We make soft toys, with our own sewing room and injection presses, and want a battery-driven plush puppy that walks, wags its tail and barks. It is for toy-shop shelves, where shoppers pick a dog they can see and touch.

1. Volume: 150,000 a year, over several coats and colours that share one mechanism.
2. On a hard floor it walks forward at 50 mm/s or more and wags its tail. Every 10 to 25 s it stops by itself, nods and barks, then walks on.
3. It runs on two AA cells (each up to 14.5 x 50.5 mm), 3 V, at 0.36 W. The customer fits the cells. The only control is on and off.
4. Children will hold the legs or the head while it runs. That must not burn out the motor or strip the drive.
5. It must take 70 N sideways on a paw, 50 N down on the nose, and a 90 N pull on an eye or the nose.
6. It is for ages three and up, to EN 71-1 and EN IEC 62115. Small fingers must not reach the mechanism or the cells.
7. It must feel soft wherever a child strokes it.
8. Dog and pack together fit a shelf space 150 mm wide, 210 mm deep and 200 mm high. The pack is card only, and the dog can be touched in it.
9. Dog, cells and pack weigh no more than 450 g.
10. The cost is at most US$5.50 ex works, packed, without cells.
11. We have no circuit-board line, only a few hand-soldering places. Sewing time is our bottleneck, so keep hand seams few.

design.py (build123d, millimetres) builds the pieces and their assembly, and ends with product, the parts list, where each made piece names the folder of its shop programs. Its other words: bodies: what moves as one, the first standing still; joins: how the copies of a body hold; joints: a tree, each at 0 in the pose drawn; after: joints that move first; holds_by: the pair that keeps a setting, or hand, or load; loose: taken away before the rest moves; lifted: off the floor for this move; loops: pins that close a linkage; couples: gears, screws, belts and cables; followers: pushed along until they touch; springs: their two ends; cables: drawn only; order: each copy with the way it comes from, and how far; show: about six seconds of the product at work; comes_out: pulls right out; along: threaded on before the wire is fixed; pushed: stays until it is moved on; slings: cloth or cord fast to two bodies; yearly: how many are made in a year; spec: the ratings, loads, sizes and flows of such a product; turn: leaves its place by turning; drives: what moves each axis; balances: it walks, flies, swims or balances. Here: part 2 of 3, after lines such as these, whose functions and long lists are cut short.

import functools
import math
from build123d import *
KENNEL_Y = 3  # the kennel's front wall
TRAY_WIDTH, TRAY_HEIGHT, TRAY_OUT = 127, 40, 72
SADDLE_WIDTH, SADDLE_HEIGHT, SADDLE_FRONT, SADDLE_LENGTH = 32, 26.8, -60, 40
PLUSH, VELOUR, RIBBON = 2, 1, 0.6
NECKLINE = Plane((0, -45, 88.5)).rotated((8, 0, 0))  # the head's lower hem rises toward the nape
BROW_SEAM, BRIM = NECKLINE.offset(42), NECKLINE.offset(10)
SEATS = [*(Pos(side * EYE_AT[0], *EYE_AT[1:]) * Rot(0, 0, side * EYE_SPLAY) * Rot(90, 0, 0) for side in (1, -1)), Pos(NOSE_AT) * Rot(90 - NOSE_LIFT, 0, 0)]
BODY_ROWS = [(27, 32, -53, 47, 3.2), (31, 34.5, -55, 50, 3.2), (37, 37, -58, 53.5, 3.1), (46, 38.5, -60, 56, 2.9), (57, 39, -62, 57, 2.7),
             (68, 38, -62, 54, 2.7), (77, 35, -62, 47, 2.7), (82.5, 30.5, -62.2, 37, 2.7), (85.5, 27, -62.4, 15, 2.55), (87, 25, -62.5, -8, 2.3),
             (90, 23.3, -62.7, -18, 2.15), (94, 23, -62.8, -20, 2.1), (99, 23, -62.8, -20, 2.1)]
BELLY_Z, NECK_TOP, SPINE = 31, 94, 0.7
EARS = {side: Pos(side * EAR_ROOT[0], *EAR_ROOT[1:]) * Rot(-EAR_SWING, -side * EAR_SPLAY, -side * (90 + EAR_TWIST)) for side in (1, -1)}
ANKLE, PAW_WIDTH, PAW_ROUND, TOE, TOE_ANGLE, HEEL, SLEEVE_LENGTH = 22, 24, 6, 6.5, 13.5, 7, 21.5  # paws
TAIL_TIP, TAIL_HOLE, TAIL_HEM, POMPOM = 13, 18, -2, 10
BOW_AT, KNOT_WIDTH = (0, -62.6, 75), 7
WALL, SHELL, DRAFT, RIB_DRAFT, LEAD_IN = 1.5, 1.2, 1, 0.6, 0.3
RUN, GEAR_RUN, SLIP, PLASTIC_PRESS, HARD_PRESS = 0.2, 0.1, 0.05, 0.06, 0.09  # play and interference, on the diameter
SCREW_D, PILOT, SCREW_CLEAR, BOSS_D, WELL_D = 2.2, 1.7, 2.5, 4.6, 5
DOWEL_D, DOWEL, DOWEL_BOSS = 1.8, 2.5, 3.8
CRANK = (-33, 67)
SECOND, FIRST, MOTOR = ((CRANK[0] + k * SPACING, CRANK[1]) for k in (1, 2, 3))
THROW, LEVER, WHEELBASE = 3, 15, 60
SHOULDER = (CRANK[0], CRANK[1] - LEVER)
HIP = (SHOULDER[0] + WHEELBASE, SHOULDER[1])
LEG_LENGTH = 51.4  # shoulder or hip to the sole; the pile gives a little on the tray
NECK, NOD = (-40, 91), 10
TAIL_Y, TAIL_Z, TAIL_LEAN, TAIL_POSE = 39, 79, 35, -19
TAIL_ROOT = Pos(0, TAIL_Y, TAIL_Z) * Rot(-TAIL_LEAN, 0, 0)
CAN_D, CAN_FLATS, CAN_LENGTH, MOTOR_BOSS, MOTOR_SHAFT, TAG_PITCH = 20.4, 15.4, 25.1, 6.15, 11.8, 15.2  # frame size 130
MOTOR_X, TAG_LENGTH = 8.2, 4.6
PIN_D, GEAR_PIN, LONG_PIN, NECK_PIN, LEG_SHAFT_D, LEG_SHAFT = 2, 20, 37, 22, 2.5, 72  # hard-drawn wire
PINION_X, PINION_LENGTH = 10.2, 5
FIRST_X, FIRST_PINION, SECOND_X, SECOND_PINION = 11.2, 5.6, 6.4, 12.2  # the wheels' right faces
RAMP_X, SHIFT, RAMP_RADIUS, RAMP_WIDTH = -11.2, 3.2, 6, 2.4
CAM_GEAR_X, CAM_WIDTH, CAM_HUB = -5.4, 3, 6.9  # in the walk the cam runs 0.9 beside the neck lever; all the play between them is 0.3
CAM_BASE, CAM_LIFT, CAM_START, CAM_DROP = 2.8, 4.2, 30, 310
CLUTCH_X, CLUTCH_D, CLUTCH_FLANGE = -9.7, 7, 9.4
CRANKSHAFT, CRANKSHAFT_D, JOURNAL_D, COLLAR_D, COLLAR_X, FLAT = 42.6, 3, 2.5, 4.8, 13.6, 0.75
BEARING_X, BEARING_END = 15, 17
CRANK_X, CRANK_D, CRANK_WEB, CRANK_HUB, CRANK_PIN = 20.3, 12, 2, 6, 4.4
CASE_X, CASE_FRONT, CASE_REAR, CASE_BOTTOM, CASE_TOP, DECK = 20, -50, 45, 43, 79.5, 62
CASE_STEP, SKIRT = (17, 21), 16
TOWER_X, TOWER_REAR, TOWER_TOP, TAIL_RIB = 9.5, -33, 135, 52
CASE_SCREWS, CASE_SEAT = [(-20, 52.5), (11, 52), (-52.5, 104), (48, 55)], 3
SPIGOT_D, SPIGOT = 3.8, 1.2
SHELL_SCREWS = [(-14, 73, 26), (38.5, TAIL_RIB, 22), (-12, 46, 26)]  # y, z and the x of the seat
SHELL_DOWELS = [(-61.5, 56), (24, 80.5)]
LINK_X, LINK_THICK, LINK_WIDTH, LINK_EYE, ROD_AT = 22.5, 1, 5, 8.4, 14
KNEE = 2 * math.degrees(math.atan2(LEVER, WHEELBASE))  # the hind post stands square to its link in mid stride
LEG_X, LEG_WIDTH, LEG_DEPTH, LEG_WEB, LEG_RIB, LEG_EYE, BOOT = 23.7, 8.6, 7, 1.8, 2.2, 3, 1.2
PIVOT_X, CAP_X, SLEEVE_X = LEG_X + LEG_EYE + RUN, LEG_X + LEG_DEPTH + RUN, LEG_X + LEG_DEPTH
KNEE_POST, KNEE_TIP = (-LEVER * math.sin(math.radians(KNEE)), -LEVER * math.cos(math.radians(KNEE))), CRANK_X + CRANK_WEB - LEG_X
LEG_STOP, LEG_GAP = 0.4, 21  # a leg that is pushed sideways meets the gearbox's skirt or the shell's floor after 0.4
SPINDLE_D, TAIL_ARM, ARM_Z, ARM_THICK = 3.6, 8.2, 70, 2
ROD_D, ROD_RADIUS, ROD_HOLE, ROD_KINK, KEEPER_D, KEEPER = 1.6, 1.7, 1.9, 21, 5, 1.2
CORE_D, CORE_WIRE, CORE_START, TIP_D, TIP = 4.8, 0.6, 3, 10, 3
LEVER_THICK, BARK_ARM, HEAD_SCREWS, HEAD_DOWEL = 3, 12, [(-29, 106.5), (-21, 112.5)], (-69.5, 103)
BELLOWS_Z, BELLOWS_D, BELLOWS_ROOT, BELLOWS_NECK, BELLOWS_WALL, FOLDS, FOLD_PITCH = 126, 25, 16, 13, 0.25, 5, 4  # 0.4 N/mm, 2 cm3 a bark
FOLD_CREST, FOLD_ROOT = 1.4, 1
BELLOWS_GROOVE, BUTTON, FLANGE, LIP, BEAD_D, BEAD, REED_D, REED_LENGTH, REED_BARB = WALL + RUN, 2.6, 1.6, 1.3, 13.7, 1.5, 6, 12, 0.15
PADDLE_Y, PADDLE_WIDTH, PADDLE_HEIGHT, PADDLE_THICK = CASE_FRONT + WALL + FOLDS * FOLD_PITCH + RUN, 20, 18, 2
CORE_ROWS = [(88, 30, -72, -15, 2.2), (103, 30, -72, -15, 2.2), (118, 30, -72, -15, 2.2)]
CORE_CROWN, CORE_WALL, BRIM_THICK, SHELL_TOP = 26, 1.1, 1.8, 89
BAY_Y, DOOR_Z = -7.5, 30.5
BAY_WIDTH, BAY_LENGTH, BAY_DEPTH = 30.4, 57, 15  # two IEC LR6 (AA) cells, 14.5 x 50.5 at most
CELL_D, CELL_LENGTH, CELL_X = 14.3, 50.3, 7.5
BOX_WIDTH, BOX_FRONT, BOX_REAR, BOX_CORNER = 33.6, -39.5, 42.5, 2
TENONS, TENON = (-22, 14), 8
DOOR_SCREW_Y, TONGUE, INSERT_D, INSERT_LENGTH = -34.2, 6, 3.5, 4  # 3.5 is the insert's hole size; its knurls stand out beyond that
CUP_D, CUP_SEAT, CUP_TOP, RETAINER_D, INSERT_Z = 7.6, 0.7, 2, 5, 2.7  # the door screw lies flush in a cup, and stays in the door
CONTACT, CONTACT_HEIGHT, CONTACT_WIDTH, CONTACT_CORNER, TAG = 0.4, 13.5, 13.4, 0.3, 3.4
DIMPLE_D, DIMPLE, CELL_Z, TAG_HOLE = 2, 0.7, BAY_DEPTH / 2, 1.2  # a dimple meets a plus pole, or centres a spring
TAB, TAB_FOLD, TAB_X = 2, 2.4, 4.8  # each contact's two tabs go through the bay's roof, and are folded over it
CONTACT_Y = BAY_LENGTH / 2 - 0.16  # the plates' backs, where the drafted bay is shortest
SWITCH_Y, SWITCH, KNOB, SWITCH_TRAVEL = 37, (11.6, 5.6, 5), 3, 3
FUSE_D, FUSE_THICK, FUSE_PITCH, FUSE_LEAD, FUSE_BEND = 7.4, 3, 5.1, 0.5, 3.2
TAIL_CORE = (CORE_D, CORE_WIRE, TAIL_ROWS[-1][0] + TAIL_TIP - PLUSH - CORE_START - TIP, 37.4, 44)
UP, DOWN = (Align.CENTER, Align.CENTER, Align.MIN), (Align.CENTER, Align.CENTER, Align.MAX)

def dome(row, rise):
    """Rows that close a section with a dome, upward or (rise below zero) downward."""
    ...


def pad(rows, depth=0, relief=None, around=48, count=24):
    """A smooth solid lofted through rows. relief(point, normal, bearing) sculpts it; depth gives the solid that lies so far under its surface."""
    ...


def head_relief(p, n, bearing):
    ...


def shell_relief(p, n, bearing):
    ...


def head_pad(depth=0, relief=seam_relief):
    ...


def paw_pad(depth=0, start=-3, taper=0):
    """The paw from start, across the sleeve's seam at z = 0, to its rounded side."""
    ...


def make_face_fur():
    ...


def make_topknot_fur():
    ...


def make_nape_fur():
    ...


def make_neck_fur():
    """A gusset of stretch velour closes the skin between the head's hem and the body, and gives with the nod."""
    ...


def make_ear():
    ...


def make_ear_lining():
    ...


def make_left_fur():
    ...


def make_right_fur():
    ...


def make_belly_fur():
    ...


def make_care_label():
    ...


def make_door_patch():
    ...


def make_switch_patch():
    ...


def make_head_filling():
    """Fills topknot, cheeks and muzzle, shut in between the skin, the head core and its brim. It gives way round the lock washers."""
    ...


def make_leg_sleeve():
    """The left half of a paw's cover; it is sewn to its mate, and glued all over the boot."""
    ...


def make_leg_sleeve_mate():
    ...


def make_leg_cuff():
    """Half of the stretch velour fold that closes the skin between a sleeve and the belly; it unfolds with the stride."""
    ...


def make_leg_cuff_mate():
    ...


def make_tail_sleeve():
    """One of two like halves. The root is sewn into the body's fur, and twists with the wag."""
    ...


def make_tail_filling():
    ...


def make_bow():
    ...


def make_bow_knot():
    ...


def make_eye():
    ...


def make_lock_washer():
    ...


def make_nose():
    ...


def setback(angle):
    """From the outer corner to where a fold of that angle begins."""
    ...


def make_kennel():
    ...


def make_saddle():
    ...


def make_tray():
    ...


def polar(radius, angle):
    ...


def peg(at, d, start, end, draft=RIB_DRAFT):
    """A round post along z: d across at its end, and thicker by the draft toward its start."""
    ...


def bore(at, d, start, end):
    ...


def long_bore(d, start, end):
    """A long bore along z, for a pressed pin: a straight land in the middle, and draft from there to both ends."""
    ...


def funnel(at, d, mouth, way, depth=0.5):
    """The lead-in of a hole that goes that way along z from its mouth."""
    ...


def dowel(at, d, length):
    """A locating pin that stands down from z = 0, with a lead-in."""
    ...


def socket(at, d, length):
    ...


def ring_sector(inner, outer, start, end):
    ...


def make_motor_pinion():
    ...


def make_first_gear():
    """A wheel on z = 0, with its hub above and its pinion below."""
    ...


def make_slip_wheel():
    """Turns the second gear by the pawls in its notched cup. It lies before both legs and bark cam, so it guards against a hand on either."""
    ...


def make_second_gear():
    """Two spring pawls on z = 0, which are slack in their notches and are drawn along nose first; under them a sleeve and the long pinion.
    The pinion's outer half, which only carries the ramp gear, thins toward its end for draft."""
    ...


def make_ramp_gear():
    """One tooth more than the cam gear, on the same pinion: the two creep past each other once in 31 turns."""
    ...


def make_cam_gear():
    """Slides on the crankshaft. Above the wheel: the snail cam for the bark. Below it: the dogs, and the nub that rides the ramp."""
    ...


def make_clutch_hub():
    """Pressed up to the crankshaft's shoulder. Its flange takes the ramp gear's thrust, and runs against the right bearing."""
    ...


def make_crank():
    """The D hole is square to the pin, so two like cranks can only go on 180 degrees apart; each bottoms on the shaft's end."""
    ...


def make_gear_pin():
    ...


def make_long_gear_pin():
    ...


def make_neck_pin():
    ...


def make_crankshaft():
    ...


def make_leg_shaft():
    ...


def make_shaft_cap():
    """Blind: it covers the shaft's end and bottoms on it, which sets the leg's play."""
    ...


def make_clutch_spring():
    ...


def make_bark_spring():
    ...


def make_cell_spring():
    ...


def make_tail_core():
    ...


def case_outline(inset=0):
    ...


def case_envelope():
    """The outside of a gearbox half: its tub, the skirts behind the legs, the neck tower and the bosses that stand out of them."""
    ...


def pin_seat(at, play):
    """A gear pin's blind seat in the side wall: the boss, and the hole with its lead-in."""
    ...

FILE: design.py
@functools.cache
def case_half():
    floor, (boss, seat) = CASE_X - WALL, pin_seat(SECOND, GEAR_RUN)
    with BuildPart() as room:
        extrude(case_outline(WALL), amount=floor, taper=DRAFT)
        with BuildSketch():  # open to the battery box
            with Locations((BAY_Y + (BOX_FRONT + BOX_REAR) / 2, CASE_BOTTOM + 3)):
                Rectangle(BOX_REAR - BOX_FRONT + 1, CASE_BOTTOM - BELLY_Z + 5, align=(Align.CENTER, Align.MAX))
        extrude(amount=floor, taper=DRAFT)
        with BuildSketch():  # the tower is open at the back, for the neck lever
            Polygon((CASE_FRONT + WALL, CRANK[1] - 1), (TOWER_REAR - WALL, CRANK[1] - 1), (TOWER_REAR - WALL, CASE_TOP + 3), (TOWER_REAR + 5, CASE_TOP + 3),
                    (TOWER_REAR + 5, TOWER_TOP + 2), (CASE_FRONT + WALL, TOWER_TOP + 2), align=None)
        extrude(amount=TOWER_X - WALL, taper=DRAFT)
    with BuildPart() as half:
        add(case_envelope())
        add(room.part, mode=Mode.SUBTRACT)
        with BuildSketch(Plane.XY.offset(floor)):  # the tail spindle's lower bearing
            with Locations((CASE_REAR - 6, TAIL_RIB)):
                Rectangle(10.4, 1.6)
        extrude(amount=-floor, taper=RIB_DRAFT)
        for level, end in ((CASE_X, LEG_X - LEG_STOP), (floor, BOX_WIDTH / 2)):  # rails that prop the legs against the battery box
            with BuildSketch(Plane.XY.offset(level)):
                with Locations((SHOULDER[0], BELLY_Z + 1.2), (HIP[0], BELLY_Z + 1.2)):
                    Rectangle(SKIRT - 1, WALL)
            extrude(amount=end - level, taper=DRAFT)
        add([peg(SHELL_SCREWS[1][:2], BOSS_D, floor, floor - 4), peg(CRANK, CRANK_HUB + 3, floor, BEARING_X), boss])
        with Locations(Pos(NECK[0] + BARK_ARM, CASE_TOP - 0.5) * Rot(-90, 0, 0)):  # the bark spring's peg
            Cylinder(2, 3, align=UP)
        with Locations(Pos(TAIL_Y, TAIL_RIB - 2) * Rot(-90, 0, 0)):
            Cylinder((SPINDLE_D + RUN) / 2, DECK - TAIL_RIB + 3, align=UP, mode=Mode.SUBTRACT)
        with Locations(Pos(CASE_FRONT, BELLOWS_Z) * Rot(0, 90, 0)):
            Cylinder((BELLOWS_NECK + RUN) / 2, 4, mode=Mode.SUBTRACT)
        split(bisect_by=Plane.XY)
        for at, d, mouth, end in ((CRANK, JOURNAL_D, BEARING_X, BEARING_END), (NECK, PIN_D, TOWER_X - WALL, NECK_PIN / 2 + RUN),
                                  (SHOULDER, LEG_SHAFT_D, floor, LEG_X), (HIP, LEG_SHAFT_D, floor, LEG_X)):
            add(bore(at, d + GEAR_RUN, mouth, end) + funnel(at, d + GEAR_RUN, mouth, 1, 0.4), mode=Mode.SUBTRACT)
        add(seat, mode=Mode.SUBTRACT)
        with Locations(*[(BAY_Y + y, DOOR_Z + BAY_DEPTH + WALL / 2, CASE_X) for y in TENONS]):  # mortises for the battery box
            Box(TENON + RUN, WALL + RUN, 2 * WALL, mode=Mode.SUBTRACT)
    return half.part


def case_wells(side):
    """What opens to the outside of a half: the crank's recess, the pilots for the shell, the left one's screw wells, the right one's cored bosses."""
    wells = [peg(CRANK, CRANK_HUB + 2 * RUN, CASE_X, BEARING_END), *(peg(at, PILOT, seat, seat - 6) for *at, seat in SHELL_SCREWS)]
    if side > 0:
        return wells + [peg(at, WELL_D, CASE_X, CASE_SEAT) for at in CASE_SCREWS]
    return wells + [peg(at, 2.4, CASE_X, 9.5) for at in CASE_SCREWS[:2]] + [peg(FIRST, 2.4, CASE_X, 3.2)]


def make_left_gearbox():
    floor, (boss, seat) = CASE_X - WALL, pin_seat(FIRST, SLIP)
    with BuildPart() as half:
        add([case_half(), boss])
        for at in CASE_SCREWS[:2]:
            add(peg(at, WELL_D + 2.4, floor, 0))
        for side in (1, -1):  # posts on the motor's face
            add(peg((MOTOR[0], MOTOR[1] + side * 6.5), 3.4, floor, MOTOR_X))
        with BuildSketch(Plane((*MOTOR, floor))):  # a saddle under the can and two ribs over it keep the pinion in mesh
            with GridLocations(11, 0, 2, 1):
                Rectangle(WALL, CASE_TOP - MOTOR[1] - 0.7, align=(Align.CENTER, Align.MIN))
            add(ring_sector(CAN_D / 2 - 0.5, CAN_D / 2 + WALL, -125, -55))
            Circle(CAN_D / 2 + SLIP - (floor - MOTOR_X) * math.tan(math.radians(RIB_DRAFT)), mode=Mode.SUBTRACT)
        extrude(amount=MOTOR_X - 4 - floor, taper=RIB_DRAFT)
        add([*case_wells(1), seat], mode=Mode.SUBTRACT)
        for at in CASE_SCREWS:
            add(bore(at, SCREW_CLEAR, 0, CASE_SEAT) + socket(at, SPIGOT_D + GEAR_RUN, SPIGOT), mode=Mode.SUBTRACT)
        add(bore(MOTOR, PIN_D + 1, floor, CASE_X), mode=Mode.SUBTRACT)
    return half.part


def can_outline(grow=0):
    with BuildSketch() as outline:
        Circle(CAN_D / 2 + grow)
        Rectangle(CAN_FLATS + 2 * grow, 2 * CAN_D, mode=Mode.INTERSECT)
    return outline.sketch


def make_right_gearbox():
    floor = CASE_X - WALL
    with BuildPart() as half:
        add(case_half())
        with BuildSketch(Plane((*MOTOR, floor))):  # the motor's cradle
            add(can_outline(WALL))
            add(can_outline(0.03), mode=Mode.SUBTRACT)
            with Locations((0, -4)):
                Rectangle(2 * CAN_D, CAN_D, align=(Align.CENTER, Align.MIN), mode=Mode.SUBTRACT)
            with Locations(*[(side * (CAN_FLATS + WALL + 0.06) / 2, 7.8) for side in (1, -1)]):
                Rectangle(WALL, 7.4)
        extrude(amount=-floor, taper=RIB_DRAFT)
        add(bore(MOTOR, MOTOR_BOSS + 2.6, floor, CAN_LENGTH - MOTOR_X))
        for at in CASE_SCREWS[:2]:
            add(peg(at, BOSS_D, floor, 0))
        add([dowel(at, SPIGOT_D, SPIGOT) for at in CASE_SCREWS])  # spigots locate the halves
        mouth = FIRST_PINION + RUN - FIRST_X  # the webbed post for the first gear's pin
        add(peg(FIRST, BOSS_D, floor, mouth))
        with BuildSketch(Plane((*FIRST, floor))):
            Rectangle(WALL, 12)
        extrude(amount=-floor, taper=RIB_DRAFT)
        add(bore(FIRST, PIN_D + SLIP, mouth, GEAR_PIN - LONG_PIN / 2) + funnel(FIRST, PIN_D + SLIP, mouth, 1, LEAD_IN), mode=Mode.SUBTRACT)
        add(case_wells(-1), mode=Mode.SUBTRACT)
        for at in CASE_SCREWS:
            add(peg(at, PILOT, -SPIGOT, 8), mode=Mode.SUBTRACT)
        add(bore(MOTOR, MOTOR_BOSS + 0.1, 0, CASE_X), mode=Mode.SUBTRACT)
        for side in (1, -1):  # the motor's tags come through
            add(bore((MOTOR[0], MOTOR[1] + side * TAG_PITCH / 2), 3.4, floor, CASE_X), mode=Mode.SUBTRACT)
        mirror(about=Plane.XY, mode=Mode.REPLACE)
    return half.part


# ================================================================ legs, links and tail
def boot(sole, wall=0):
    """The foot that fills a sleeve, hollow from its inner side; with a wall, the room in it."""
    with BuildPart() as foot:
        add(Pos(0, 0, SLEEVE_X - LEG_X) * paw_pad(PLUSH + wall, LEG_X - SLEEVE_X, RIB_DRAFT))
        split(bisect_by=Plane((0, SLEEVE_LENGTH - wall, 0), z_dir=(0, *polar(1, RIB_DRAFT))), keep=Keep.BOTTOM)
        if wall:  # the leg's two ribs run on down to the sole
            with BuildSketch():
                with GridLocations(LEG_WIDTH - LEG_RIB, 0, 2, 1):
                    Rectangle(wall, 3 * SLEEVE_LENGTH)
            extrude(amount=PAW_WIDTH, taper=-RIB_DRAFT, mode=Mode.SUBTRACT)
    return Pos(0, -sole) * foot.part


def leg(sole, *channels):
    """A bar from the origin down to the boot. In each channel (from, to) it is cored to a web and two ribs."""
    with BuildPart() as core:
        with BuildSketch():
            SlotCenterPoint((0, (SLEEVE_LENGTH - sole - 1) / 2), (0, 0), LEG_WIDTH)
        extrude(amount=LEG_DEPTH, taper=DRAFT)
        with BuildSketch(Plane.XY.offset(LEG_DEPTH)):
            for start, end in channels:
                with Locations((0, (start + end) / 2)):
                    RectangleRounded(LEG_WIDTH - 2 * LEG_RIB, start - end, 1.5)
        extrude(amount=LEG_WEB - LEG_DEPTH, taper=DRAFT, mode=Mode.SUBTRACT)
        add(boot(sole))
        add(boot(sole, BOOT), mode=Mode.SUBTRACT)
    return core.part


@functools.cache
def make_front_leg():
    """The left one. It hangs on the crank pin and slides on the shoulder shaft, so the paw lifts as it swings forward."""
    slot, sole = THROW + 0.5, LEG_LENGTH + LEVER
    with BuildPart() as core:
        add(leg(sole, (-4.2, slot + 2.8 - LEVER), (-LEVER - slot - 3.5, SLEEVE_LENGTH + 1 - sole)))
        with BuildSketch(Plane.YZ):  # it thins toward the eye
            Polygon((LEG_WIDTH, LEG_EYE), (-4, LEG_EYE), (slot + 2.5 - LEVER, LEG_DEPTH), (LEG_WIDTH, LEG_DEPTH), align=None)
        extrude(amount=LEG_WIDTH, both=True, mode=Mode.SUBTRACT)
        add(bore((0, 0), CRANK_PIN + RUN, 0, LEG_EYE), mode=Mode.SUBTRACT)
        with BuildSketch():
            with Locations((0, -LEVER)):
                SlotCenterToCenter(2 * slot, LEG_SHAFT_D + GEAR_RUN, rotation=90)
        extrude(amount=LEG_DEPTH, taper=-RIB_DRAFT, mode=Mode.SUBTRACT)
    return core.part


def make_right_front_leg():
    return mirror(make_front_leg(), Plane.XY)


def knee_pilot():
    return bore(KNEE_POST, PILOT, KNEE_TIP, KNEE_TIP + 5.1)


@functools.cache
def make_left_hind_leg():
    with BuildPart() as core:
        with BuildSketch():
            SlotCenterPoint(Vector(KNEE_POST) / 2, KNEE_POST, 8)
        extrude(amount=LEG_WEB)
        add([bore(KNEE_POST, CRANK_PIN, KNEE_TIP, 0), peg(KNEE_POST, 6, 0, LEG_EYE + 2, DRAFT), leg(LEG_LENGTH, (-3.5, SLEEVE_LENGTH + 1 - LEG_LENGTH))])
        add([knee_pilot(), bore((0, 0), LEG_SHAFT_D + GEAR_RUN, 0, LEG_DEPTH), funnel((0, 0), LEG_SHAFT_D + GEAR_RUN, LEG_DEPTH, -1, LEAD_IN)], mode=Mode.SUBTRACT)
    return core.part


def make_right_hind_leg():
    return mirror(make_left_hind_leg(), Plane.XY)


def make_side_link():
    with BuildPart() as link:
        with BuildSketch() as outline:
            with Locations((WHEELBASE / 2, 0)):
                Rectangle(WHEELBASE, LINK_WIDTH)
            with Locations((0, 0), (WHEELBASE, 0)):
                Circle(LINK_EYE / 2)
            fillet(outline.vertices().filter_by(lambda v: abs(abs(v.Y) - LINK_WIDTH / 2) < 1e-6), 2)
            with Locations((0, 0), (WHEELBASE, 0)):
                Circle((CRANK_PIN + RUN) / 2, mode=Mode.SUBTRACT)
            with Locations((ROD_AT, 0)):
                Circle(ROD_HOLE / 2, mode=Mode.SUBTRACT)
        extrude(amount=LINK_THICK)
    return link.part


def stride(side):
    """How the left (1) or right (-1) legs stand: the crank pin, and the angles of the front leg, the link and the hind leg."""
    pin = (CRANK[0] - side * THROW, CRANK[1])
    front = math.degrees(math.atan2(side * THROW, LEVER))
    span, bearing = math.dist(pin, HIP), math.atan2(HIP[1] - pin[1], HIP[0] - pin[0])
    link = math.degrees(bearing - math.acos((WHEELBASE ** 2 + span ** 2 - LEVER ** 2) / (2 * WHEELBASE * span)))
    post = Vector(pin) + polar(WHEELBASE, link)
    return pin, front, link, math.degrees(math.atan2(post.Y - HIP[1], post.X - HIP[0])) + 90 + KNEE


def make_tail_lever():
    """About its spindle, with the origin where the tail leans back from it."""
    collar = DECK - WALL - RUN - TAIL_Z
    with BuildPart() as lever:
        Cylinder(SPINDLE_D / 2, TAIL_Z - TAIL_RIB + 2, align=DOWN)
        with BuildSketch(Plane.XZ):  # collars under and over the gearbox's deck
            Polygon((0, collar), (3, collar - 0.1), (3, collar - 1.2), (0, collar - 1.3), align=None)
            Polygon((0, DECK + RUN - TAIL_Z), (0, DECK + 1.5 - TAIL_Z), (3, DECK + 1.4 - TAIL_Z), (3, DECK + 0.3 - TAIL_Z), align=None)
        revolve()
        with BuildSketch(Plane.XY.offset(ARM_Z - ARM_THICK / 2 - TAIL_Z)):
            Polygon((0, -2.8), (TAIL_ARM, -2.4), (TAIL_ARM, 2.4), (0, 2.8), (-2.8, 0), align=None)
            with Locations((TAIL_ARM, 0)):
                Circle(2.4)
                Circle(ROD_HOLE / 2, mode=Mode.SUBTRACT)
        extrude(amount=ARM_THICK)
        Sphere(SPINDLE_D / 2 + 0.3)
        with Locations(Rot(-TAIL_LEAN, 0, 0)):
            add(tail_stub())
    return lever.part


def core_spigot():
    """Half the section of a spigot that is pressed into the tail's spring core, from its seat at 0."""
    r = (CORE_D - 2 * CORE_WIRE + HARD_PRESS) / 2
    return [(r, 0), (r, 6), (r - 0.4, 6.5), (0, 6.7)]


def tail_stub():
    """The seat and the spigot for the spring core."""
    with BuildPart() as stub:
        with BuildSketch(Plane.XZ):
            Polygon((0, 0.4), (3.5, 0.7), (3.5, CORE_START - 0.2), *((r, CORE_START + z) for r, z in core_spigot()), align=None)
        revolve()
    return stub.part


def make_tail_tip():
    """A domed cap over the end of the spring's wire; the sleeve is glued to it."""
    dome_radius = TAIL_TIP - PLUSH
    with BuildPart() as tip:
        Cylinder(TIP_D / 2, TIP, align=UP)
        with Locations((0, 0, TIP - dome_radius)):
            Sphere(dome_radius, rotation=(0, 90, 0), mode=Mode.INTERSECT)
        with BuildSketch(Plane.XZ):
            Polygon((0, 0), *((r, -z) for r, z in core_spigot()), align=None)
        revolve()
    return tip.part


def tail_rod_corners():
    """Two plain L ends. The front one points out through the left link, which shuts the rod in against the gearbox; the rear one stands up through the tail's arm."""
    pin, _, link, _ = stride(1)
    y, z, _ = Vector(pin) + polar(ROD_AT, link)
    x, arm = (CASE_X + LINK_X) / 2, Vector(0, TAIL_Y, ARM_Z) + polar(TAIL_ARM, TAIL_POSE)
    under = arm - (0, 0, ARM_THICK / 2 + LINK_X - x)
    return [Vector(LINK_X + LINK_THICK + 2, y, z), Vector(x, y, z), Vector(x, ROD_KINK, under.Z), under, arm + (0, 0, ARM_THICK / 2 + KEEPER + 0.8)]


def make_tail_rod():
    with BuildPart() as rod:
        with BuildLine() as path:
            FilletPolyline(*tail_rod_corners(), radius=ROD_RADIUS)
        with BuildSketch(Plane(path.line @ 0, z_dir=path.line % 0)):
            Circle(ROD_D / 2)
        sweep()
    return rod.part


# ================================================================ neck, bellows and head core
def paddle_slot():
    """The bellows' waist slides in from the left."""
    radius = (BELLOWS_NECK + RUN) / 2
    with BuildPart() as slot:
        with BuildSketch(Plane((PADDLE_Y - NECK[0] + PADDLE_THICK / 2, BELLOWS_Z - NECK[1], 0), x_dir=(0, 1, 0), z_dir=(1, 0, 0))):
            Circle(radius)
            Polygon((-radius, 0), (radius, 0), (radius + 0.3, PADDLE_WIDTH / 2 + 2), (-radius - 0.3, PADDLE_WIDTH / 2 + 2), align=None)
        extrude(amount=WALL, both=True)
    return slot.part


def make_neck_lever():
    """Carries the head, on a pressed pin. Its finger rides the snail cam, its heel bears on the bark spring, and its paddle works the bellows.
    At the ends of the nod the gearbox's front wall stops it: by the lug over the pivot one way, by the leg under it the other."""
    lug = CASE_FRONT + WALL + 0.15 - NECK[0]
    tip, drop, hub = CRANK[0] - CAM_BASE - NECK[0], CRANK[1] - NECK[1], TOWER_X - WALL - GEAR_RUN
    paddle, height, eyes = PADDLE_Y - NECK[0], BELLOWS_Z - NECK[1], [(y - NECK[0], z - NECK[1]) for y, z in HEAD_SCREWS]
    top = height - PADDLE_HEIGHT / 2 + 0.5
    with BuildPart() as lever:
        with BuildSketch(Plane.XY.offset(-LEVER_THICK / 2)):
            Polygon((tip, drop + 0.6), (-0.5, drop + 0.6), (0.45, drop + 3.7), (3.1, drop + 6.6), (4.8, 0),
                    (BARK_ARM - 1.7, 0), (BARK_ARM - 1.5, -2.5), (BARK_ARM + 1.5, -2.5), (BARK_ARM + 1.7, 0),
                    (BARK_ARM + 4, 0), (eyes[1][0] + 3, eyes[1][1] - 1), (eyes[1][0] + 3, eyes[1][1] + 1), (eyes[1][0], top), (paddle, top), (paddle, height - 14),
                    (lug, 15), (lug, 11), (-6.3, 0), (-3.8, drop), (0.5, drop - 3.5), (tip, drop - 0.6), align=None)
        extrude(amount=LEVER_THICK)
        for side in (1, -1):
            add(peg((0, 0), 4.8, 0, side * hub, DRAFT))
        with BuildSketch():
            with Locations((paddle + PADDLE_THICK / 2, height - 0.5)):
                Rectangle(PADDLE_THICK, PADDLE_HEIGHT + 1)
        extrude(amount=PADDLE_WIDTH / 2, both=True, taper=RIB_DRAFT)
        add([paddle_slot(), long_bore(PIN_D - PLASTIC_PRESS, -hub, hub)], mode=Mode.SUBTRACT)
        with Locations(*eyes):
            Hole(SCREW_CLEAR / 2)
    return lever.part


def bellows_outline():
    """Half the outside, from the closed end: button, waist, folds, neck, the flange before the tower's wall, and the mouth with its bead."""
    neck, start = BELLOWS_NECK / 2, BUTTON + PADDLE_THICK + RUN
    end = start + FOLDS * FOLD_PITCH
    fold = [(BELLOWS_ROOT, FOLD_ROOT), (BELLOWS_D, FOLD_PITCH - FOLD_CREST), (BELLOWS_D, FOLD_PITCH + FOLD_CREST), (BELLOWS_ROOT, 2 * FOLD_PITCH - FOLD_ROOT)]
    folds = [(d / 2, start + k * FOLD_PITCH + z / 2) for k in range(FOLDS) for d, z in fold]
    flange = end + BELLOWS_GROOVE
    bead = flange + FLANGE + LIP
    return [(neck + 1.4, 0), (neck + 1.4, BUTTON), (neck, BUTTON), (neck, start), *folds, (neck, end), (neck, flange), (neck + 1.2, flange),
            (neck + 1.2, flange + FLANGE), (neck, flange + FLANGE), (neck, bead - LEAD_IN), (BEAD_D / 2, bead), (BEAD_D / 2, bead + BEAD / 2),
            (neck, bead + BEAD - 0.2), (neck, bead + BEAD)]


def bellows_section():
    """The outline with its folds rounded, drawn on past the axis and past the mouth."""
    *outline, (mouth, length) = bellows_outline()
    with BuildSketch() as section:
        Polygon((-2, 0), *outline, (mouth, length + 20), (-2, length + 20), align=None)
        fillet(section.vertices().group_by(Axis.X)[-1], FOLD_CREST / 2)
        fillet(section.vertices().sort_by_distance(outline[0])[0], 1.2)
        fillet(section.vertices().filter_by(lambda v: abs(v.X - BELLOWS_ROOT / 2) < 1e-6).sort_by(Axis.Y)[1:-1], FOLD_ROOT / 2)
    return section.sketch


def make_bellows():
    length = bellows_outline()[-1][1]
    with BuildPart() as bellows:
        with BuildSketch(Plane.XZ):
            add(bellows_section())
            offset(amount=-BELLOWS_WALL, mode=Mode.SUBTRACT)
            Rectangle(BELLOWS_D, length, align=Align.MIN, mode=Mode.INTERSECT)
        revolve()
    return bellows.part


def reed_cap_room():
    """Half the inside of the reed cap, from its skirt's rim: it snaps over the bead, and seals on the bellows' mouth at z = 0."""
    lip, rim = (BELLOWS_NECK + SLIP) / 2, 0.1 - BEAD - LIP
    return [(BEAD_D / 2, rim), (lip, rim + 0.6), (lip, -BEAD - LEAD_IN), (BEAD_D / 2, -BEAD), (BEAD_D / 2, 0), (REED_D / 2 + 1, 0), (REED_D / 2 + 1, -2), (REED_D / 2, -2)]


def make_reed_cap():
    """Gives the reed a moulded seat, whatever the blown neck's bore comes to."""
    room, outer = reed_cap_room(), BEAD_D / 2 + 1
    with BuildPart() as cap:
        with BuildSketch(Plane.XZ):
            Polygon(*room, (REED_D / 2, 1), (outer, 1), (outer + 0.1, room[0][1]), align=None)
        revolve()
    return cap.part


@functools.cache
def core_pad(depth=0):
    return pad(CORE_ROWS + dome(CORE_ROWS[-1], CORE_CROWN), depth, around=32, count=20)


def across(solid):
    """From the side view to the dog's own axes."""
    return Plane.YZ.location * solid


def hem(z, way):
    """A level edge of a left half shell, which leans by the draft: way is 1 under the shell and -1 on top of it."""
    return Plane.XY.offset(z).rotated((0, -way * DRAFT, 0))


def head_wells():
    return [across(peg(at, WELL_D, 40, LEVER_THICK / 2 + WALL)) for at in HEAD_SCREWS]


def sound_holes():
    with BuildPart() as holes:
        with Locations(*[Pos(0, CORE_ROWS[-1][2], BELLOWS_Z - step) * Rot(90, 0, 0) for step in (2, 9, 16)]):
            Cylinder(2, 14)
    return holes.part


def brim_face(level, way):
    return BRIM.offset(level) * Rot(0, -way * RIB_DRAFT, 0)


@functools.cache
def head_brim():
    """It reaches the skin all round: the skin is glued to it, and it shuts the filling off from the mechanism."""
    with BuildPart() as brim:
        add(head_pad(PLUSH, head_relief))
        split(bisect_by=Plane(brim_face(BRIM_THICK, -1)), keep=Keep.BOTTOM)
        split(bisect_by=BRIM.offset(-1))
    return brim.part


def head_core_half(boss_d):
    with BuildPart() as room:
        add(core_pad(CORE_WALL))
        for at, d in (*((at, boss_d) for at in HEAD_SCREWS), (HEAD_DOWEL, DOWEL_BOSS)):
            add(across(peg(at, d, 40, 0 if at == HEAD_DOWEL else LEVER_THICK / 2)), mode=Mode.SUBTRACT)
    with BuildPart() as half:
        add([core_pad(), head_brim()])
        add(room.part, mode=Mode.SUBTRACT)
        split(bisect_by=Plane.YZ)
        split(bisect_by=Plane(brim_face(0, 1)))
        add(sound_holes(), mode=Mode.SUBTRACT)
    return half.part


def make_left_head_core():
    with BuildPart() as half:
        add(head_core_half(WELL_D + 2.4))
        add([*head_wells(), across(socket(HEAD_DOWEL, DOWEL_D + RUN, DOWEL))], mode=Mode.SUBTRACT)
        for at in HEAD_SCREWS:
            add(across(bore(at, SCREW_CLEAR, 0, 5)), mode=Mode.SUBTRACT)
    return half.part


def head_corings():
    return [across(peg(at, 2.4, 40, 9)) for at in HEAD_SCREWS]


def make_right_head_core():
    with BuildPart() as half:
        add([head_core_half(BOSS_D), across(dowel(HEAD_DOWEL, DOWEL_D, DOWEL))])
        add(head_corings(), mode=Mode.SUBTRACT)
        for at in HEAD_SCREWS:
            add(across(bore(at, PILOT, 0, 7.6)), mode=Mode.SUBTRACT)
        mirror(about=Plane.YZ, mode=Mode.REPLACE)
    return half.part


# ================================================================ torso shells
@functools.cache
def shell_pad(depth=0):
    """The shells lie right under the fur, and carry its ruff and haunches."""
    return pad(BODY_ROWS, PLUSH + depth, shell_relief, around=56, count=34)


def shell_floor(level):
    """The plane so far above the underside of a shell's floor, which lies on the belly fur."""
    return hem(BELLY_Z - 0.4 + level, 1)


def shell_wells():
    return [across(peg(at, WELL_D, 46, seat + WALL)) for *at, seat in SHELL_SCREWS]


def shell_notches():
    """What opens to the seam: the floor's window for the battery box, with a notch for each leg, and the hole for the tail."""
    box, stop, gap = BOX_WIDTH / 2 + RUN, LEG_X + LEG_DEPTH + LEG_STOP, LEG_GAP / 2
    front, (fore, hind) = BAY_Y + BOX_FRONT - RUN, (SHOULDER[0], HIP[0])
    with BuildPart() as window:
        with BuildSketch(Plane.XY.offset(BELLY_Z - 2)):
            Polygon((-1, front - 0.4), (box, front), (box, fore - gap - 0.3), (stop, fore - gap), (stop, fore + gap), (box, fore + gap + 0.3),
                    (box, hind - gap - 0.3), (stop, hind - gap), (stop, hind + gap), (-1, hind + gap + 0.6), align=None)
        extrude(amount=5)
    return [window.part, TAIL_ROOT * bore((0, 0), TAIL_HOLE, -7, 7)]


@functools.cache
def shell_half():
    with BuildPart() as room:
        add(shell_pad(SHELL))
        split(bisect_by=shell_floor(WALL))
        for *at, seat in SHELL_SCREWS:
            add(across(peg(at, WELL_D + 2.4, 46, seat)), mode=Mode.SUBTRACT)
        for at in SHELL_DOWELS:
            add(across(peg(at, DOWEL_BOSS, 46, 0)), mode=Mode.SUBTRACT)
    with BuildPart() as shell:
        add(shell_pad())
        add(room.part, mode=Mode.SUBTRACT)
        split(bisect_by=Plane.YZ)
        split(bisect_by=shell_floor(0))
        split(bisect_by=hem(SHELL_TOP, -1), keep=Keep.BOTTOM)
        add(shell_wells() + shell_notches(), mode=Mode.SUBTRACT)
        for *at, seat in SHELL_SCREWS:
            add(across(bore(at, SCREW_CLEAR, seat, seat + WALL)), mode=Mode.SUBTRACT)
    return shell.part


def make_left_shell():
    with BuildPart() as shell:
        add(shell_half())
        add([across(socket(at, DOWEL_D + RUN, DOWEL)) for at in SHELL_DOWELS], mode=Mode.SUBTRACT)
    return shell.part


def make_right_shell():
    with BuildPart() as shell:
        add([shell_half(), *(across(dowel(at, DOWEL_D, DOWEL)) for at in SHELL_DOWELS)])
        mirror(about=Plane.YZ, mode=Mode.REPLACE)
    return shell.part


# ================================================================ battery box
def box_pockets():
    """The two ends of the battery box, cored out from above."""
    top, wall = BAY_DEPTH + WALL, BAY_LENGTH / 2 + WALL
    with BuildPart() as pockets:
        for start, end, floor in ((BOX_FRONT + WALL, -wall, WALL), (wall, BOX_REAR - WALL, -0.1)):
            with BuildSketch(Plane.XY.offset(top)):
                with Locations((0, (start + end) / 2)):
                    RectangleRounded(BAY_WIDTH, end - start, 0.8)
            extrude(amount=floor - top, taper=RIB_DRAFT)
    return pockets.part


def door_screw_seat():
    """Room for the door's cup, for the screw's retainer, and for the insert."""
    steps = ((CUP_D + 0.4, CUP_TOP), (RETAINER_D + 0.4, INSERT_Z), (INSERT_D - PLASTIC_PRESS, INSERT_Z + INSERT_LENGTH + 1.5))
    return [bore((0, DOOR_SCREW_Y), d, 0, depth) for d, depth in steps]


def make_battery_box():
    top, wall = BAY_DEPTH + WALL, BAY_LENGTH / 2 + WALL
    with BuildPart() as box:
        with BuildSketch(Plane.XY.offset(top)):
            with Locations((0, (BOX_FRONT + BOX_REAR) / 2)):
                RectangleRounded(BOX_WIDTH, BOX_REAR - BOX_FRONT, BOX_CORNER)
        extrude(amount=-top - WALL, taper=RIB_DRAFT)
        with Locations((0, wall + RUN, 0)):  # the door lies flush
            Box(2 * BOX_WIDTH, 2 * BAY_LENGTH, WALL, align=(Align.CENTER, Align.MAX, Align.MAX), mode=Mode.SUBTRACT)
        with Locations(*[(0, y, top) for y in TENONS]):
            Box(2 * CASE_X, TENON, WALL, align=DOWN)
        with BuildSketch():
            Rectangle(BAY_WIDTH, BAY_LENGTH)
        extrude(amount=BAY_DEPTH, taper=RIB_DRAFT, mode=Mode.SUBTRACT)
        add(box_pockets(), mode=Mode.SUBTRACT)
        rib_y = CONTACT_Y - CONTACT - 0.52
        with BuildSketch(Plane.XY.offset(BAY_DEPTH)):  # ribs in front of the contacts' edges
            with GridLocations(BAY_WIDTH - 1, 2 * rib_y, 2, 2):
                Rectangle(3, 1.1)
            with Locations((0, rib_y)):
                Rectangle(4.2, 1.1)
                Rectangle(1.4, 2, align=(Align.CENTER, Align.MIN))
        extrude(amount=-CONTACT_HEIGHT + 2, taper=RIB_DRAFT)
        with Locations((0, 0, BAY_DEPTH)):  # between the cells
            Box(1.2, BAY_LENGTH - 12, 3, align=DOWN)
        for width, height in ((CUP_D + 3, CUP_TOP), (INSERT_D + 3.5, INSERT_Z + INSERT_LENGTH + 1.5)):  # boss for the door's cup and insert
            with BuildSketch(Plane.XY.offset(WALL)):
                with Locations((0, (BOX_FRONT + WALL - wall) / 2)):
                    Rectangle(width, -wall - BOX_FRONT - WALL + 0.8)
            extrude(amount=height, taper=RIB_DRAFT)
        add(door_screw_seat(), mode=Mode.SUBTRACT)
        with BuildSketch(Plane.XY.offset(-0.1)):  # seat for the switch
            with Locations((0, SWITCH_Y + 0.2)):
                Rectangle(SWITCH[0] + 2.4, SWITCH[1] + 2.8)
            with Locations((0, SWITCH_Y)):
                Rectangle(SWITCH[0] + RUN, SWITCH[1] + RUN, mode=Mode.SUBTRACT)
        extrude(amount=3)
        with Locations((0, SWITCH_Y, -0.1)):
            Box(KNOB + SWITCH_TRAVEL + 0.6, KNOB + 0.6, WALL, align=DOWN, mode=Mode.SUBTRACT)
        with Locations((0, wall - WALL / 2, -0.1)):  # notch for the door's tongue
            Box(TONGUE + 0.4, WALL + 0.4, WALL + 0.1, align=UP, mode=Mode.SUBTRACT)
        with Locations(*[(x, CONTACT_Y - 0.5, top) for x in (CELL_X, -CELL_X)]):  # the contacts' tags come through
            Box(TAG + 0.6, 1, WALL, align=DOWN, mode=Mode.SUBTRACT)
        for side in (1, -1):  # and so do their tabs
            with Locations((side * (CELL_X + TAB_X), CONTACT_Y - 0.5, top), (side * (CELL_X - TAB_X), CONTACT_Y - 0.5, top), (side * CELL_X, 0.5 - CONTACT_Y, top)):
                Box(TAB + 0.4, 1, WALL, align=DOWN, mode=Mode.SUBTRACT)
    return box.part


def make_battery_door():
    rear = BAY_LENGTH / 2 + WALL
    with BuildPart() as door:
        with BuildSketch() as plate:
            with Locations((0, (BOX_FRONT + rear) / 2)):
                Rectangle(BOX_WIDTH - 0.4, rear - BOX_FRONT - 0.2)
            fillet(plate.vertices().group_by(Axis.Y)[0], BOX_CORNER)
        extrude(amount=-WALL)
        with Locations((0, rear - 0.5, 0)):
            Box(TONGUE, 6, WALL - 0.2, align=UP)
        with GridLocations(BAY_WIDTH - 2.2, BAY_LENGTH - 8.6, 2, 2):  # ribs that centre it in the bay
            Box(1.8, 8, BAY_DEPTH - CONTACT_HEIGHT - 0.1, align=UP)
        add(bore((0, DOOR_SCREW_Y), CUP_D, 0, CUP_TOP))
        add(bore((0, DOOR_SCREW_Y), 5.4, -WALL, CUP_SEAT), mode=Mode.SUBTRACT)
        add(bore((0, DOOR_SCREW_Y), 2.8, CUP_SEAT, CUP_TOP), mode=Mode.SUBTRACT)
    return door.part


def tab_outline(x, width, height):
    return [(x + width / 2, 0), (x + width / 2, height), (x - width / 2, height), (x - width / 2, 0)]


def contact_outline(tab):
    """A plate under the bay's roof (y = 0), with a solder tag and two tabs of that height, which go through it."""
    w = CONTACT_WIDTH / 2
    return [(-w, -CONTACT_HEIGHT), (w, -CONTACT_HEIGHT), (w, 0), *tab_outline(TAB_X, TAB, tab), *tab_outline(0, TAG, WALL + 3.7), *tab_outline(-TAB_X, TAB, tab), (-w, 0)]


def bridge_outline(tab):
    w = CELL_X + CONTACT_WIDTH / 2
    return [(-w, -CONTACT_HEIGHT), (w, -CONTACT_HEIGHT), (w, 0), *tab_outline(CELL_X, TAB, tab), *tab_outline(-CELL_X, TAB, tab), (-w, 0)]


def dimple(x, level):
    """One face of an embossed dimple, on the cell's axis."""
    return Pos(x, CELL_Z - BAY_DEPTH, level) * Solid.make_cone(DIMPLE_D / 2 + DIMPLE, DIMPLE_D / 2, DIMPLE)


def contact_plate(outline, dimples, holes=()):
    with BuildPart() as plate:
        with BuildSketch():
            with BuildLine():
                FilletPolyline(*outline, radius=CONTACT_CORNER, close=True)
            make_face()
            for at in holes:
                with Locations(at):
                    Circle(TAG_HOLE / 2, mode=Mode.SUBTRACT)
        extrude(amount=CONTACT)
        for x in dimples:
            add(dimple(x, CONTACT))
            add(dimple(x, 0), mode=Mode.SUBTRACT)
    return plate.part


def folded_tabs(pitch):
    """Two tabs, from inside the roof's slots round onto its top."""
    bend = WALL - CONTACT
    with BuildPart() as tabs:
        with BuildSketch(*[Plane.YZ.offset(x - TAB / 2) for x in (pitch / 2, -pitch / 2)]):
            with Locations((bend, 2 * CONTACT)):
                add(ring_sector(CONTACT, 2 * CONTACT, -90, 0))
            with Locations((WALL, 2 * CONTACT)):
                Rectangle(CONTACT, TAB_FOLD, align=Align.MIN)
            Rectangle(bend, CONTACT, align=Align.MIN)
        extrude(amount=TAB)
    return tabs.part


def make_contact():
    with BuildPart() as contact:
        add([contact_plate(contact_outline(WALL - CONTACT), [0], [(0, WALL + 2)]), folded_tabs(2 * TAB_X)])
    return contact.part


def make_bridge_contact():
    with BuildPart() as contact:
        add([contact_plate(bridge_outline(WALL - CONTACT), [CELL_X, -CELL_X]), folded_tabs(2 * CELL_X)])
    return contact.part


# ================================================================ bought parts
def make_motor_can():
    with BuildPart() as can:
        extrude(can_outline(), amount=CAN_LENGTH, dir=(0, 0, -1))
        add(bore((0, 0), MOTOR_BOSS, 1.6, -CAN_LENGTH - 2.1))
        with Locations(*[(0, side * TAG_PITCH / 2, -CAN_LENGTH) for side in (1, -1)]):
            Box(2, 0.4, TAG_LENGTH, align=DOWN)
        add(bore((0, 0), PIN_D + 0.06, 1.6, -CAN_LENGTH - 1.1), mode=Mode.SUBTRACT)
        add(bore((0, 0), 13, -2, 5 - CAN_LENGTH), mode=Mode.SUBTRACT)
    return can.part


def make_motor_rotor():
    with BuildPart() as rotor:
        add(bore((0, 0), PIN_D, MOTOR_SHAFT, -CAN_LENGTH - 1))  # knurled under the pinion
        add(bore((0, 0), 12.4, -2.2, 5.2 - CAN_LENGTH))
    return rotor.part


def make_capacitor():
    """A disc whose leads are spread to the motor's tags."""
    with BuildPart() as capacitor:
        Cylinder(2.5, 2)
        fillet(capacitor.edges().filter_by(GeomType.CIRCLE), 0.8)
        Cylinder(0.25, TAG_PITCH - 0.4, rotation=(90, 0, 0))
    return capacitor.part

def make_fuse():
    """A disc on two leads. The first is bent over, and lies along the plus contact's tag through the origin."""
    drop = FUSE_D
    with BuildPart() as fuse:
        with Locations((0, FUSE_BEND + FUSE_PITCH / 2, -drop)):
            Cylinder(FUSE_D / 2, FUSE_THICK, rotation=(0, 90, 0))
        fillet(fuse.edges().filter_by(GeomType.CIRCLE), 0.8)
        with BuildLine() as path:
            FilletPolyline((0, 0, -1.9), (0, 0, 2.7), (0, FUSE_BEND, 2.7), (0, FUSE_BEND, -drop), radius=1)
        with BuildSketch(Plane(path.line @ 0, z_dir=path.line % 0)):
            Circle(FUSE_LEAD / 2)
        sweep()
        add(bore((0, FUSE_BEND + FUSE_PITCH), FUSE_LEAD, -drop, -1))
    return fuse.part


def make_switch_case():
    with BuildPart() as case:
        Box(*SWITCH, align=UP)
        Box(KNOB + SWITCH_TRAVEL, KNOB + 0.1, 1, align=UP, mode=Mode.SUBTRACT)
        with Locations((0, 0, 0.5)):
            Box(KNOB + SWITCH_TRAVEL + 3, KNOB + 1.1, 2.6, align=UP, mode=Mode.SUBTRACT)
        with Locations(*[(x, 0, SWITCH[2]) for x in (-3, 0, 3)]):
            Box(0.8, 0.4, 3.5, align=UP)
    return case.part


def make_switch_slider():
    with BuildPart() as slider:
        with Locations((0, 0, 0.55)):
            Box(KNOB + 3, KNOB + 1, 2.5, align=UP)
            Box(KNOB, KNOB, 4.5, align=DOWN)
    return slider.part


def make_reed():
    with BuildPart() as reed:
        Cylinder((REED_D + PLASTIC_PRESS) / 2, REED_LENGTH - 1, align=DOWN)
        Cylinder(REED_D / 2 + 0.8, 1, align=UP)
        with Locations((0, 0, -3.1)):  # a barb, which lodges behind the cap's seat
            Cone(REED_D / 2 - 0.1, REED_D / 2 + REED_BARB, 2, align=DOWN)
        Hole(1.6)
    return reed.part


def make_cell():
    with BuildPart() as cell:
        Cylinder(CELL_D / 2, CELL_LENGTH - 1.2, align=UP)
        chamfer(cell.edges().filter_by(GeomType.CIRCLE), 0.45)
        Cylinder(2.55, CELL_LENGTH, align=UP)
    return cell.part


def screw(d, length, head, height, point, flange=0):
    """A cross-recessed pan head, with a pressed-on washer of that diameter if flange is given."""
    with BuildPart() as part:
        with BuildSketch(Plane.XZ):
            Polygon((0, -length), (d / 2 - point / 2, -length), (d / 2, point - length), (d / 2, 0), (head / 2, 0), (head / 2, 0.55 * height),
                    (head / 3, height), (0, height), align=None)
        revolve()
        if flange:
            Cylinder(flange / 2, 0.6, align=UP)
        with Locations((0, 0, height)):
            Box(head / 2, 0.5, height / 2, align=DOWN, mode=Mode.SUBTRACT)
            Box(0.5, head / 2, height / 2, align=DOWN, mode=Mode.SUBTRACT)
    return part.part


def make_long_screw():
    return screw(SCREW_D, 9.5, 4.2, 1.8, 1.8)


def make_short_screw():
    return screw(SCREW_D, 6.5, 4.2, 1.8, 1.8)


def make_pivot_screw():
    return screw(SCREW_D, 4.5, 4.2, 1.8, 1, flange=6.4)


def make_door_screw():
    return screw(2.5, 6, 5, 2.1, 0.4)


def make_screw_retainer():
    with BuildPart() as retainer:
        Cylinder(RETAINER_D / 2, 0.5, align=UP)
        Hole(1.25)
    return retainer.part


def make_rod_keeper():
    with BuildPart() as keeper:
        Cylinder(KEEPER_D / 2, KEEPER, align=UP)
        Hole(ROD_D / 2 - 0.01)
    return keeper.part


def make_door_insert():
    with BuildPart() as insert:
        Cylinder(INSERT_D / 2, INSERT_LENGTH, align=DOWN)
        Hole(1.25)
    return insert.part


# ================================================================ places
def place(at, x, angle=0, way=1):
    """A piece of the side view on the axis (y, z), at x, turned by angle; way -1 turns it to face the dog's right."""
    return Plane.YZ.location * Pos(*at, x) * Rot(0, 0, angle) * Rot(0, 90 - 90 * way, 0)


def sleeve_place(side, pivot, angle, sole):
    return place(pivot, side * SLEEVE_X, angle) * Pos(0, -sole)


def cuff_place(side, y, angle):
    """Round a leg that leads, the two halves change sides."""
    return Pos(side * SLEEVE_X, y) * Rot(0, 0, 0 if angle > 0 else 180)


def way_of(location, axis=(0, 0, 1)):
    return list(Vector(axis).transform(Matrix(location.wrapped.Transformation()), is_direction=True))


SIDES = (1, -1)  # left, right
PIN, FRONT, LINK, HIND = ({side: stride(side)[k] for side in SIDES} for k in range(4))
POST = {side: tuple(Vector(PIN[side]) + polar(WHEELBASE, LINK[side]))[:2] for side in SIDES}
BAY = Pos(0, BAY_Y, DOOR_Z)
PLATE_Y = CONTACT_Y - CONTACT
CELL_END = PLATE_Y - DIMPLE - CELL_LENGTH  # the left cell's minus end
TAG_Y, TAG_Z = BAY_Y + CONTACT_Y - CONTACT / 2, DOOR_Z + BAY_DEPTH + WALL + 2
FUSE_AT = (CELL_X + (TAG + TAG_HOLE) / 4, TAG_Y + (CONTACT + FUSE_LEAD) / 2, TAG_Z)
TAIL = Pos(0, TAIL_Y, TAIL_Z) * Rot(0, 0, TAIL_POSE)
TAIL_AXIS = TAIL * Rot(-TAIL_LEAN, 0, 0)
BELLOWS = Pos(0, PADDLE_Y + PADDLE_THICK + RUN / 2 + BUTTON, BELLOWS_Z) * Rot(90, 0, 0)
MOUTH = BELLOWS * Pos(0, 0, bellows_outline()[-1][1])
LEGS = [*((side, PIN[side], FRONT[side], LEG_LENGTH + LEVER) for side in SIDES), *((side, HIP, HIND[side], LEG_LENGTH) for side in SIDES)]
CUFFS = [cuff_place(side, y, angles[side]) for y, angles in ((SHOULDER[0], FRONT), (HIP[0], HIND)) for side in SIDES]
ROD_FRONT, ROD_REAR = Vector(LINK_X + LINK_THICK / 2, *tuple(tail_rod_corners()[0])[1:]), Vector(*tuple(tail_rod_corners()[-1])[:2], ARM_Z)

if __name__ == "__main__":
    bow = Pos(BOW_AT) * Rot(0, 90, 180)
    ear, lining, sleeve, eye, washer = make_ear(), make_ear_lining(), make_leg_sleeve(), make_eye(), make_lock_washer()
    sleeve_mate, cuff, cuff_mate, tail_sleeve = make_leg_sleeve_mate(), make_leg_cuff(), make_leg_cuff_mate(), make_tail_sleeve()
    crank, link, cap, leg_shaft = make_crank(), make_side_link(), make_shaft_cap(), make_leg_shaft()
    long_screw, short_screw, pivot_screw = make_long_screw(), make_short_screw(), make_pivot_screw()
    cell, cell_spring, contact = make_cell(), make_cell_spring(), make_contact()
    assembly = Compound(children=[
        place((0, 0), 0) * make_right_gearbox(),  # Right gearbox-1
        place((0, 0), 0) * make_left_gearbox(),  # Left gearbox-1
        *[place(at, CASE_SEAT) * long_screw for at in CASE_SCREWS],  # Long screw
        place(MOTOR, MOTOR_X) * make_motor_can(),  # Motor can-1
        place(MOTOR, MOTOR_X) * make_motor_rotor(),  # Motor rotor-1
        place(MOTOR, -CASE_X - 1.1) * make_capacitor(),  # Capacitor-1
        place(MOTOR, PINION_X) * make_motor_pinion(),  # Motor pinion-1
        place(FIRST, (LONG_PIN - GEAR_PIN) / 2) * make_gear_pin(),  # Gear pin-1
        place(FIRST, FIRST_X) * make_first_gear(),  # First gear-1
        place(SECOND, 0) * make_long_gear_pin(),  # Long gear pin-1
        place(SECOND, SECOND_X) * make_slip_wheel(),  # Slip wheel-1
        place(SECOND, SECOND_X) * make_second_gear(),  # Second gear-1
        place(CRANK, 0) * make_crankshaft(),  # Crankshaft-1
        place(CRANK, CLUTCH_X) * make_clutch_hub(),  # Clutch hub-1
        place(CRANK, RAMP_X) * make_ramp_gear(),  # Ramp gear-1
        place(CRANK, CAM_GEAR_X) * make_cam_gear(),  # Cam gear-1
        place(CRANK, CAM_GEAR_X + CAM_HUB) * make_clutch_spring(),  # Clutch spring-1
        *[place(CRANK, side * CRANK_X, way=side) * crank for side in SIDES],  # Crank
        *[place(at, 0) * leg_shaft for at in (SHOULDER, HIP)],  # Leg shaft
        *[place(at, side * CAP_X, way=side) * cap for at in (SHOULDER, HIP) for side in SIDES],  # Shaft cap
        place(PIN[1], LEG_X, FRONT[1]) * make_front_leg(),  # Front leg-1
        place(PIN[-1], -LEG_X, FRONT[-1]) * make_right_front_leg(),  # Right front leg-1
        place(HIP, LEG_X, HIND[1]) * make_left_hind_leg(),  # Left hind leg-1
        place(HIP, -LEG_X, HIND[-1]) * make_right_hind_leg(),  # Right hind leg-1
        *[place(PIN[side], side * (LINK_X + LINK_THICK / 2) - LINK_THICK / 2, LINK[side]) * link for side in SIDES],  # Side link
        *[place(PIN[side], side * PIVOT_X, way=side) * pivot_screw for side in SIDES],  # Pivot screw
        *[place(POST[side], side * (CRANK_X + CRANK_WEB), way=-side) * pivot_screw for side in SIDES],  # Pivot screw
        make_tail_rod(),  # Tail rod-1
        Pos(ROD_REAR + (0, 0, ARM_THICK / 2 + 0.3)) * make_rod_keeper(),  # Rod keeper-1
        TAIL * make_tail_lever(),  # Tail lever-1
        TAIL_AXIS * Pos(0, 0, CORE_START) * make_tail_core(),  # Tail core-1
        TAIL_AXIS * Pos(0, 0, CORE_START + TAIL_CORE[2]) * make_tail_tip(),  # Tail tip-1
        place(NECK, 0) * make_neck_pin(),  # Neck pin-1
        place(NECK, 0) * make_neck_lever(),  # Neck lever-1
        Pos(0, NECK[0] + BARK_ARM, CASE_TOP) * make_bark_spring(),  # Bark spring-1
        BELLOWS * make_bellows(),  # Bellows-1
        MOUTH * make_reed_cap(),  # Reed cap-1
        MOUTH * Pos(0, 0, 1) * make_reed(),  # Reed-1
        make_left_head_core(),  # Left head core-1
        make_right_head_core(),  # Right head core-1
        *[place(at, LEVER_THICK / 2 + WALL) * long_screw for at in HEAD_SCREWS],  # Long screw
        BAY * make_battery_box(),  # Battery box-1
        BAY * make_battery_door(),  # Battery door-1
        BAY * make_door_patch(),  # Door patch-1
        BAY * make_switch_patch(),  # Switch patch-1
        BAY * Pos(0, DOOR_SCREW_Y, INSERT_Z) * Rot(180, 0, 0) * make_door_insert(),  # Door insert-1
        BAY * Pos(0, DOOR_SCREW_Y, CUP_TOP + 0.1) * make_screw_retainer(),  # Screw retainer-1
        BAY * Pos(0, DOOR_SCREW_Y, CUP_SEAT) * Rot(180, 0, 0) * make_door_screw(),  # Door screw-1
        *[BAY * Pos(side * CELL_X, CONTACT_Y, BAY_DEPTH) * Rot(90, 0, 0) * contact for side in SIDES],  # Contact
        BAY * Pos(0, -CONTACT_Y, BAY_DEPTH) * Rot(90, 180, 0) * make_bridge_contact(),  # Bridge contact-1
        Pos(FUSE_AT) * make_fuse(),  # Fuse-1
        *[BAY * Pos(side * CELL_X, -side * PLATE_Y, CELL_Z) * Rot(-side * 90, 0, 0) * cell_spring for side in SIDES],  # Cell spring
        *[BAY * Pos(side * CELL_X, side * CELL_END, CELL_Z) * Rot(-side * 90, 0, 0) * cell for side in SIDES],  # Cell
        BAY * Pos(0, SWITCH_Y, -0.1) * make_switch_case(),  # Switch case-1
        BAY * Pos(-SWITCH_TRAVEL / 2, SWITCH_Y, -0.1) * make_switch_slider(),  # Switch slider-1
        make_left_shell(),  # Left shell-1
        make_right_shell(),  # Right shell-1
        *[place(at, side * (seat + WALL), way=side) * short_screw for side in SIDES for *at, seat in SHELL_SCREWS],  # Short screw
        make_left_fur(),  # Left fur-1
        make_right_fur(),  # Right fur-1
        Pos(0, 0, BELLY_Z) * make_belly_fur(),  # Belly fur-1
        Pos(0, BODY_ROWS[1][3] + 2, BELLY_Z - PLUSH) * make_care_label(),  # Care label-1
        *[sleeve_place(*stance) * sleeve for stance in LEGS],  # Leg sleeve
        *[sleeve_place(*stance) * sleeve_mate for stance in LEGS],  # Leg sleeve mate
        *[seat * cuff for seat in CUFFS],  # Leg cuff
        *[seat * cuff_mate for seat in CUFFS],  # Leg cuff mate
        TAIL_AXIS * make_tail_filling(),  # Tail filling-1
        *[TAIL_AXIS * Rot(0, 0, turn) * tail_sleeve for turn in (0, 180)],  # Tail sleeve
        NECKLINE.location * make_neck_fur(),  # Neck fur-1
        make_head_filling(),  # Head filling-1
        make_face_fur(),  # Face fur-1
        make_topknot_fur(),  # Topknot fur-1
        make_nape_fur(),  # Nape fur-1
        *[seat * eye for seat in SEATS[:2]],  # Eye
        SEATS[2] * make_nose(),  # Nose-1
        *[seat * Pos(0, 0, -PLUSH) * Rot(180, 0, 0) * washer for seat in SEATS],  # Lock washer
        *[EARS[side] * lining for side in SIDES],  # Ear lining
        *[EARS[side] * ear for side in SIDES],  # Ear
        bow * make_bow(),  # Bow-1
        bow * make_bow_knot(),  # Bow knot-1
        Pos(0, KENNEL_Y - TRAY_OUT + setback(90)) * make_tray(),  # Tray-1
        Pos(SADDLE_WIDTH / 2 - setback(90), SADDLE_FRONT, SADDLE_HEIGHT) * Rot(0, 180, 0) * make_saddle(),  # Saddle-1
        Pos(0, KENNEL_Y) * Rot(-90, 0, 180) * make_kennel(),  # Kennel-1
    ])


# ================================================================ product
def made(name, material, finish, **more):
    return {name: {"folder": name.lower().replace(" ", "_"), "material": material, "finish": finish, **more}}


def put(*copies, way=(1, 0, 0), travel=45, **more):
    return {"put": list(copies), "from": list(way), "travel": travel, **more}


def group(name, first, *steps):
    return {"group": name, "steps": [{"put": list(first)}, *steps]}


def hinge(name, on, moves, at, x=0, **more):
    """Turns about an axis across the dog; the drive walks it forward when it counts up."""
    return {"name": name, "type": "hinge", "on": on, "moves": moves, "at": [x, *at], "axis": [-1, 0, 0], **more}


def lead(colour, *points):
    """A 28 AWG lead through points of the chassis."""
    ways = [Vector(points[min(k + 1, len(points) - 1)]) - points[max(k - 1, 0)] for k in range(len(points))]
    return {"d": 1, "finish": f"{colour} plastic", "through": [["chassis", list(p), list(w.normalized())] for p, w in zip(points, ways)]}


PINK, WHITE, CREAM, POM = "#fbe0e2 fabric", "#f2f0ea plastic", "#ece4cc plastic", "acetal (POM)"
RIGHT, ABOVE, BELOW = (-1, 0, 0), (0, 0, 1), (0, 0, -1)
NAMES, POSTS = {1: "left", -1: "right"}, ("Eye-1", "Eye-2", "Nose-1")
CORES = ("Front leg-1", "Right front leg-1", "Left hind leg-1", "Right hind leg-1")
LEG_NAMES = [f"{name} {end} leg" for end in ("front", "hind") for name in NAMES.values()]
COVERS = [[f"{cloth}-{k}" for cloth in ("Leg sleeve", "Leg sleeve mate", "Leg cuff", "Leg cuff mate")] for k in (1, 2, 3, 4)]
FACING = [round(way_of(seat, (1, 0, 0))[0]) for seat in CUFFS]  # the side of its leg that each Leg cuff lies on
MOTOR_NAME, SWITCH_NAME = "DC motor 130, 3 V 0.36 W, 2900 rpm, knurled shaft", "slide switch SS-12, 30 V 0.5 A"
FUSE_END = (FUSE_AT[0], FUSE_AT[1] + FUSE_BEND + FUSE_PITCH, TAG_Z - 2)
SWITCH_PINS, MOTOR_TAGS = (BAY_Y + SWITCH_Y, DOOR_Z + SWITCH[2] + 3), MOTOR_X - CAN_LENGTH - 0.8

product = {
    "name": "Walking plush puppy",
    "yearly": 150000,
    "pieces": {
        **made("Left gearbox", "ABS", "#8c8f92 plastic"), **made("Right gearbox", "ABS", "#8c8f92 plastic"),
        **made("Motor pinion", "PA6", CREAM), **made("First gear", POM, WHITE), **made("Slip wheel", "PA6", CREAM), **made("Second gear", POM, WHITE),
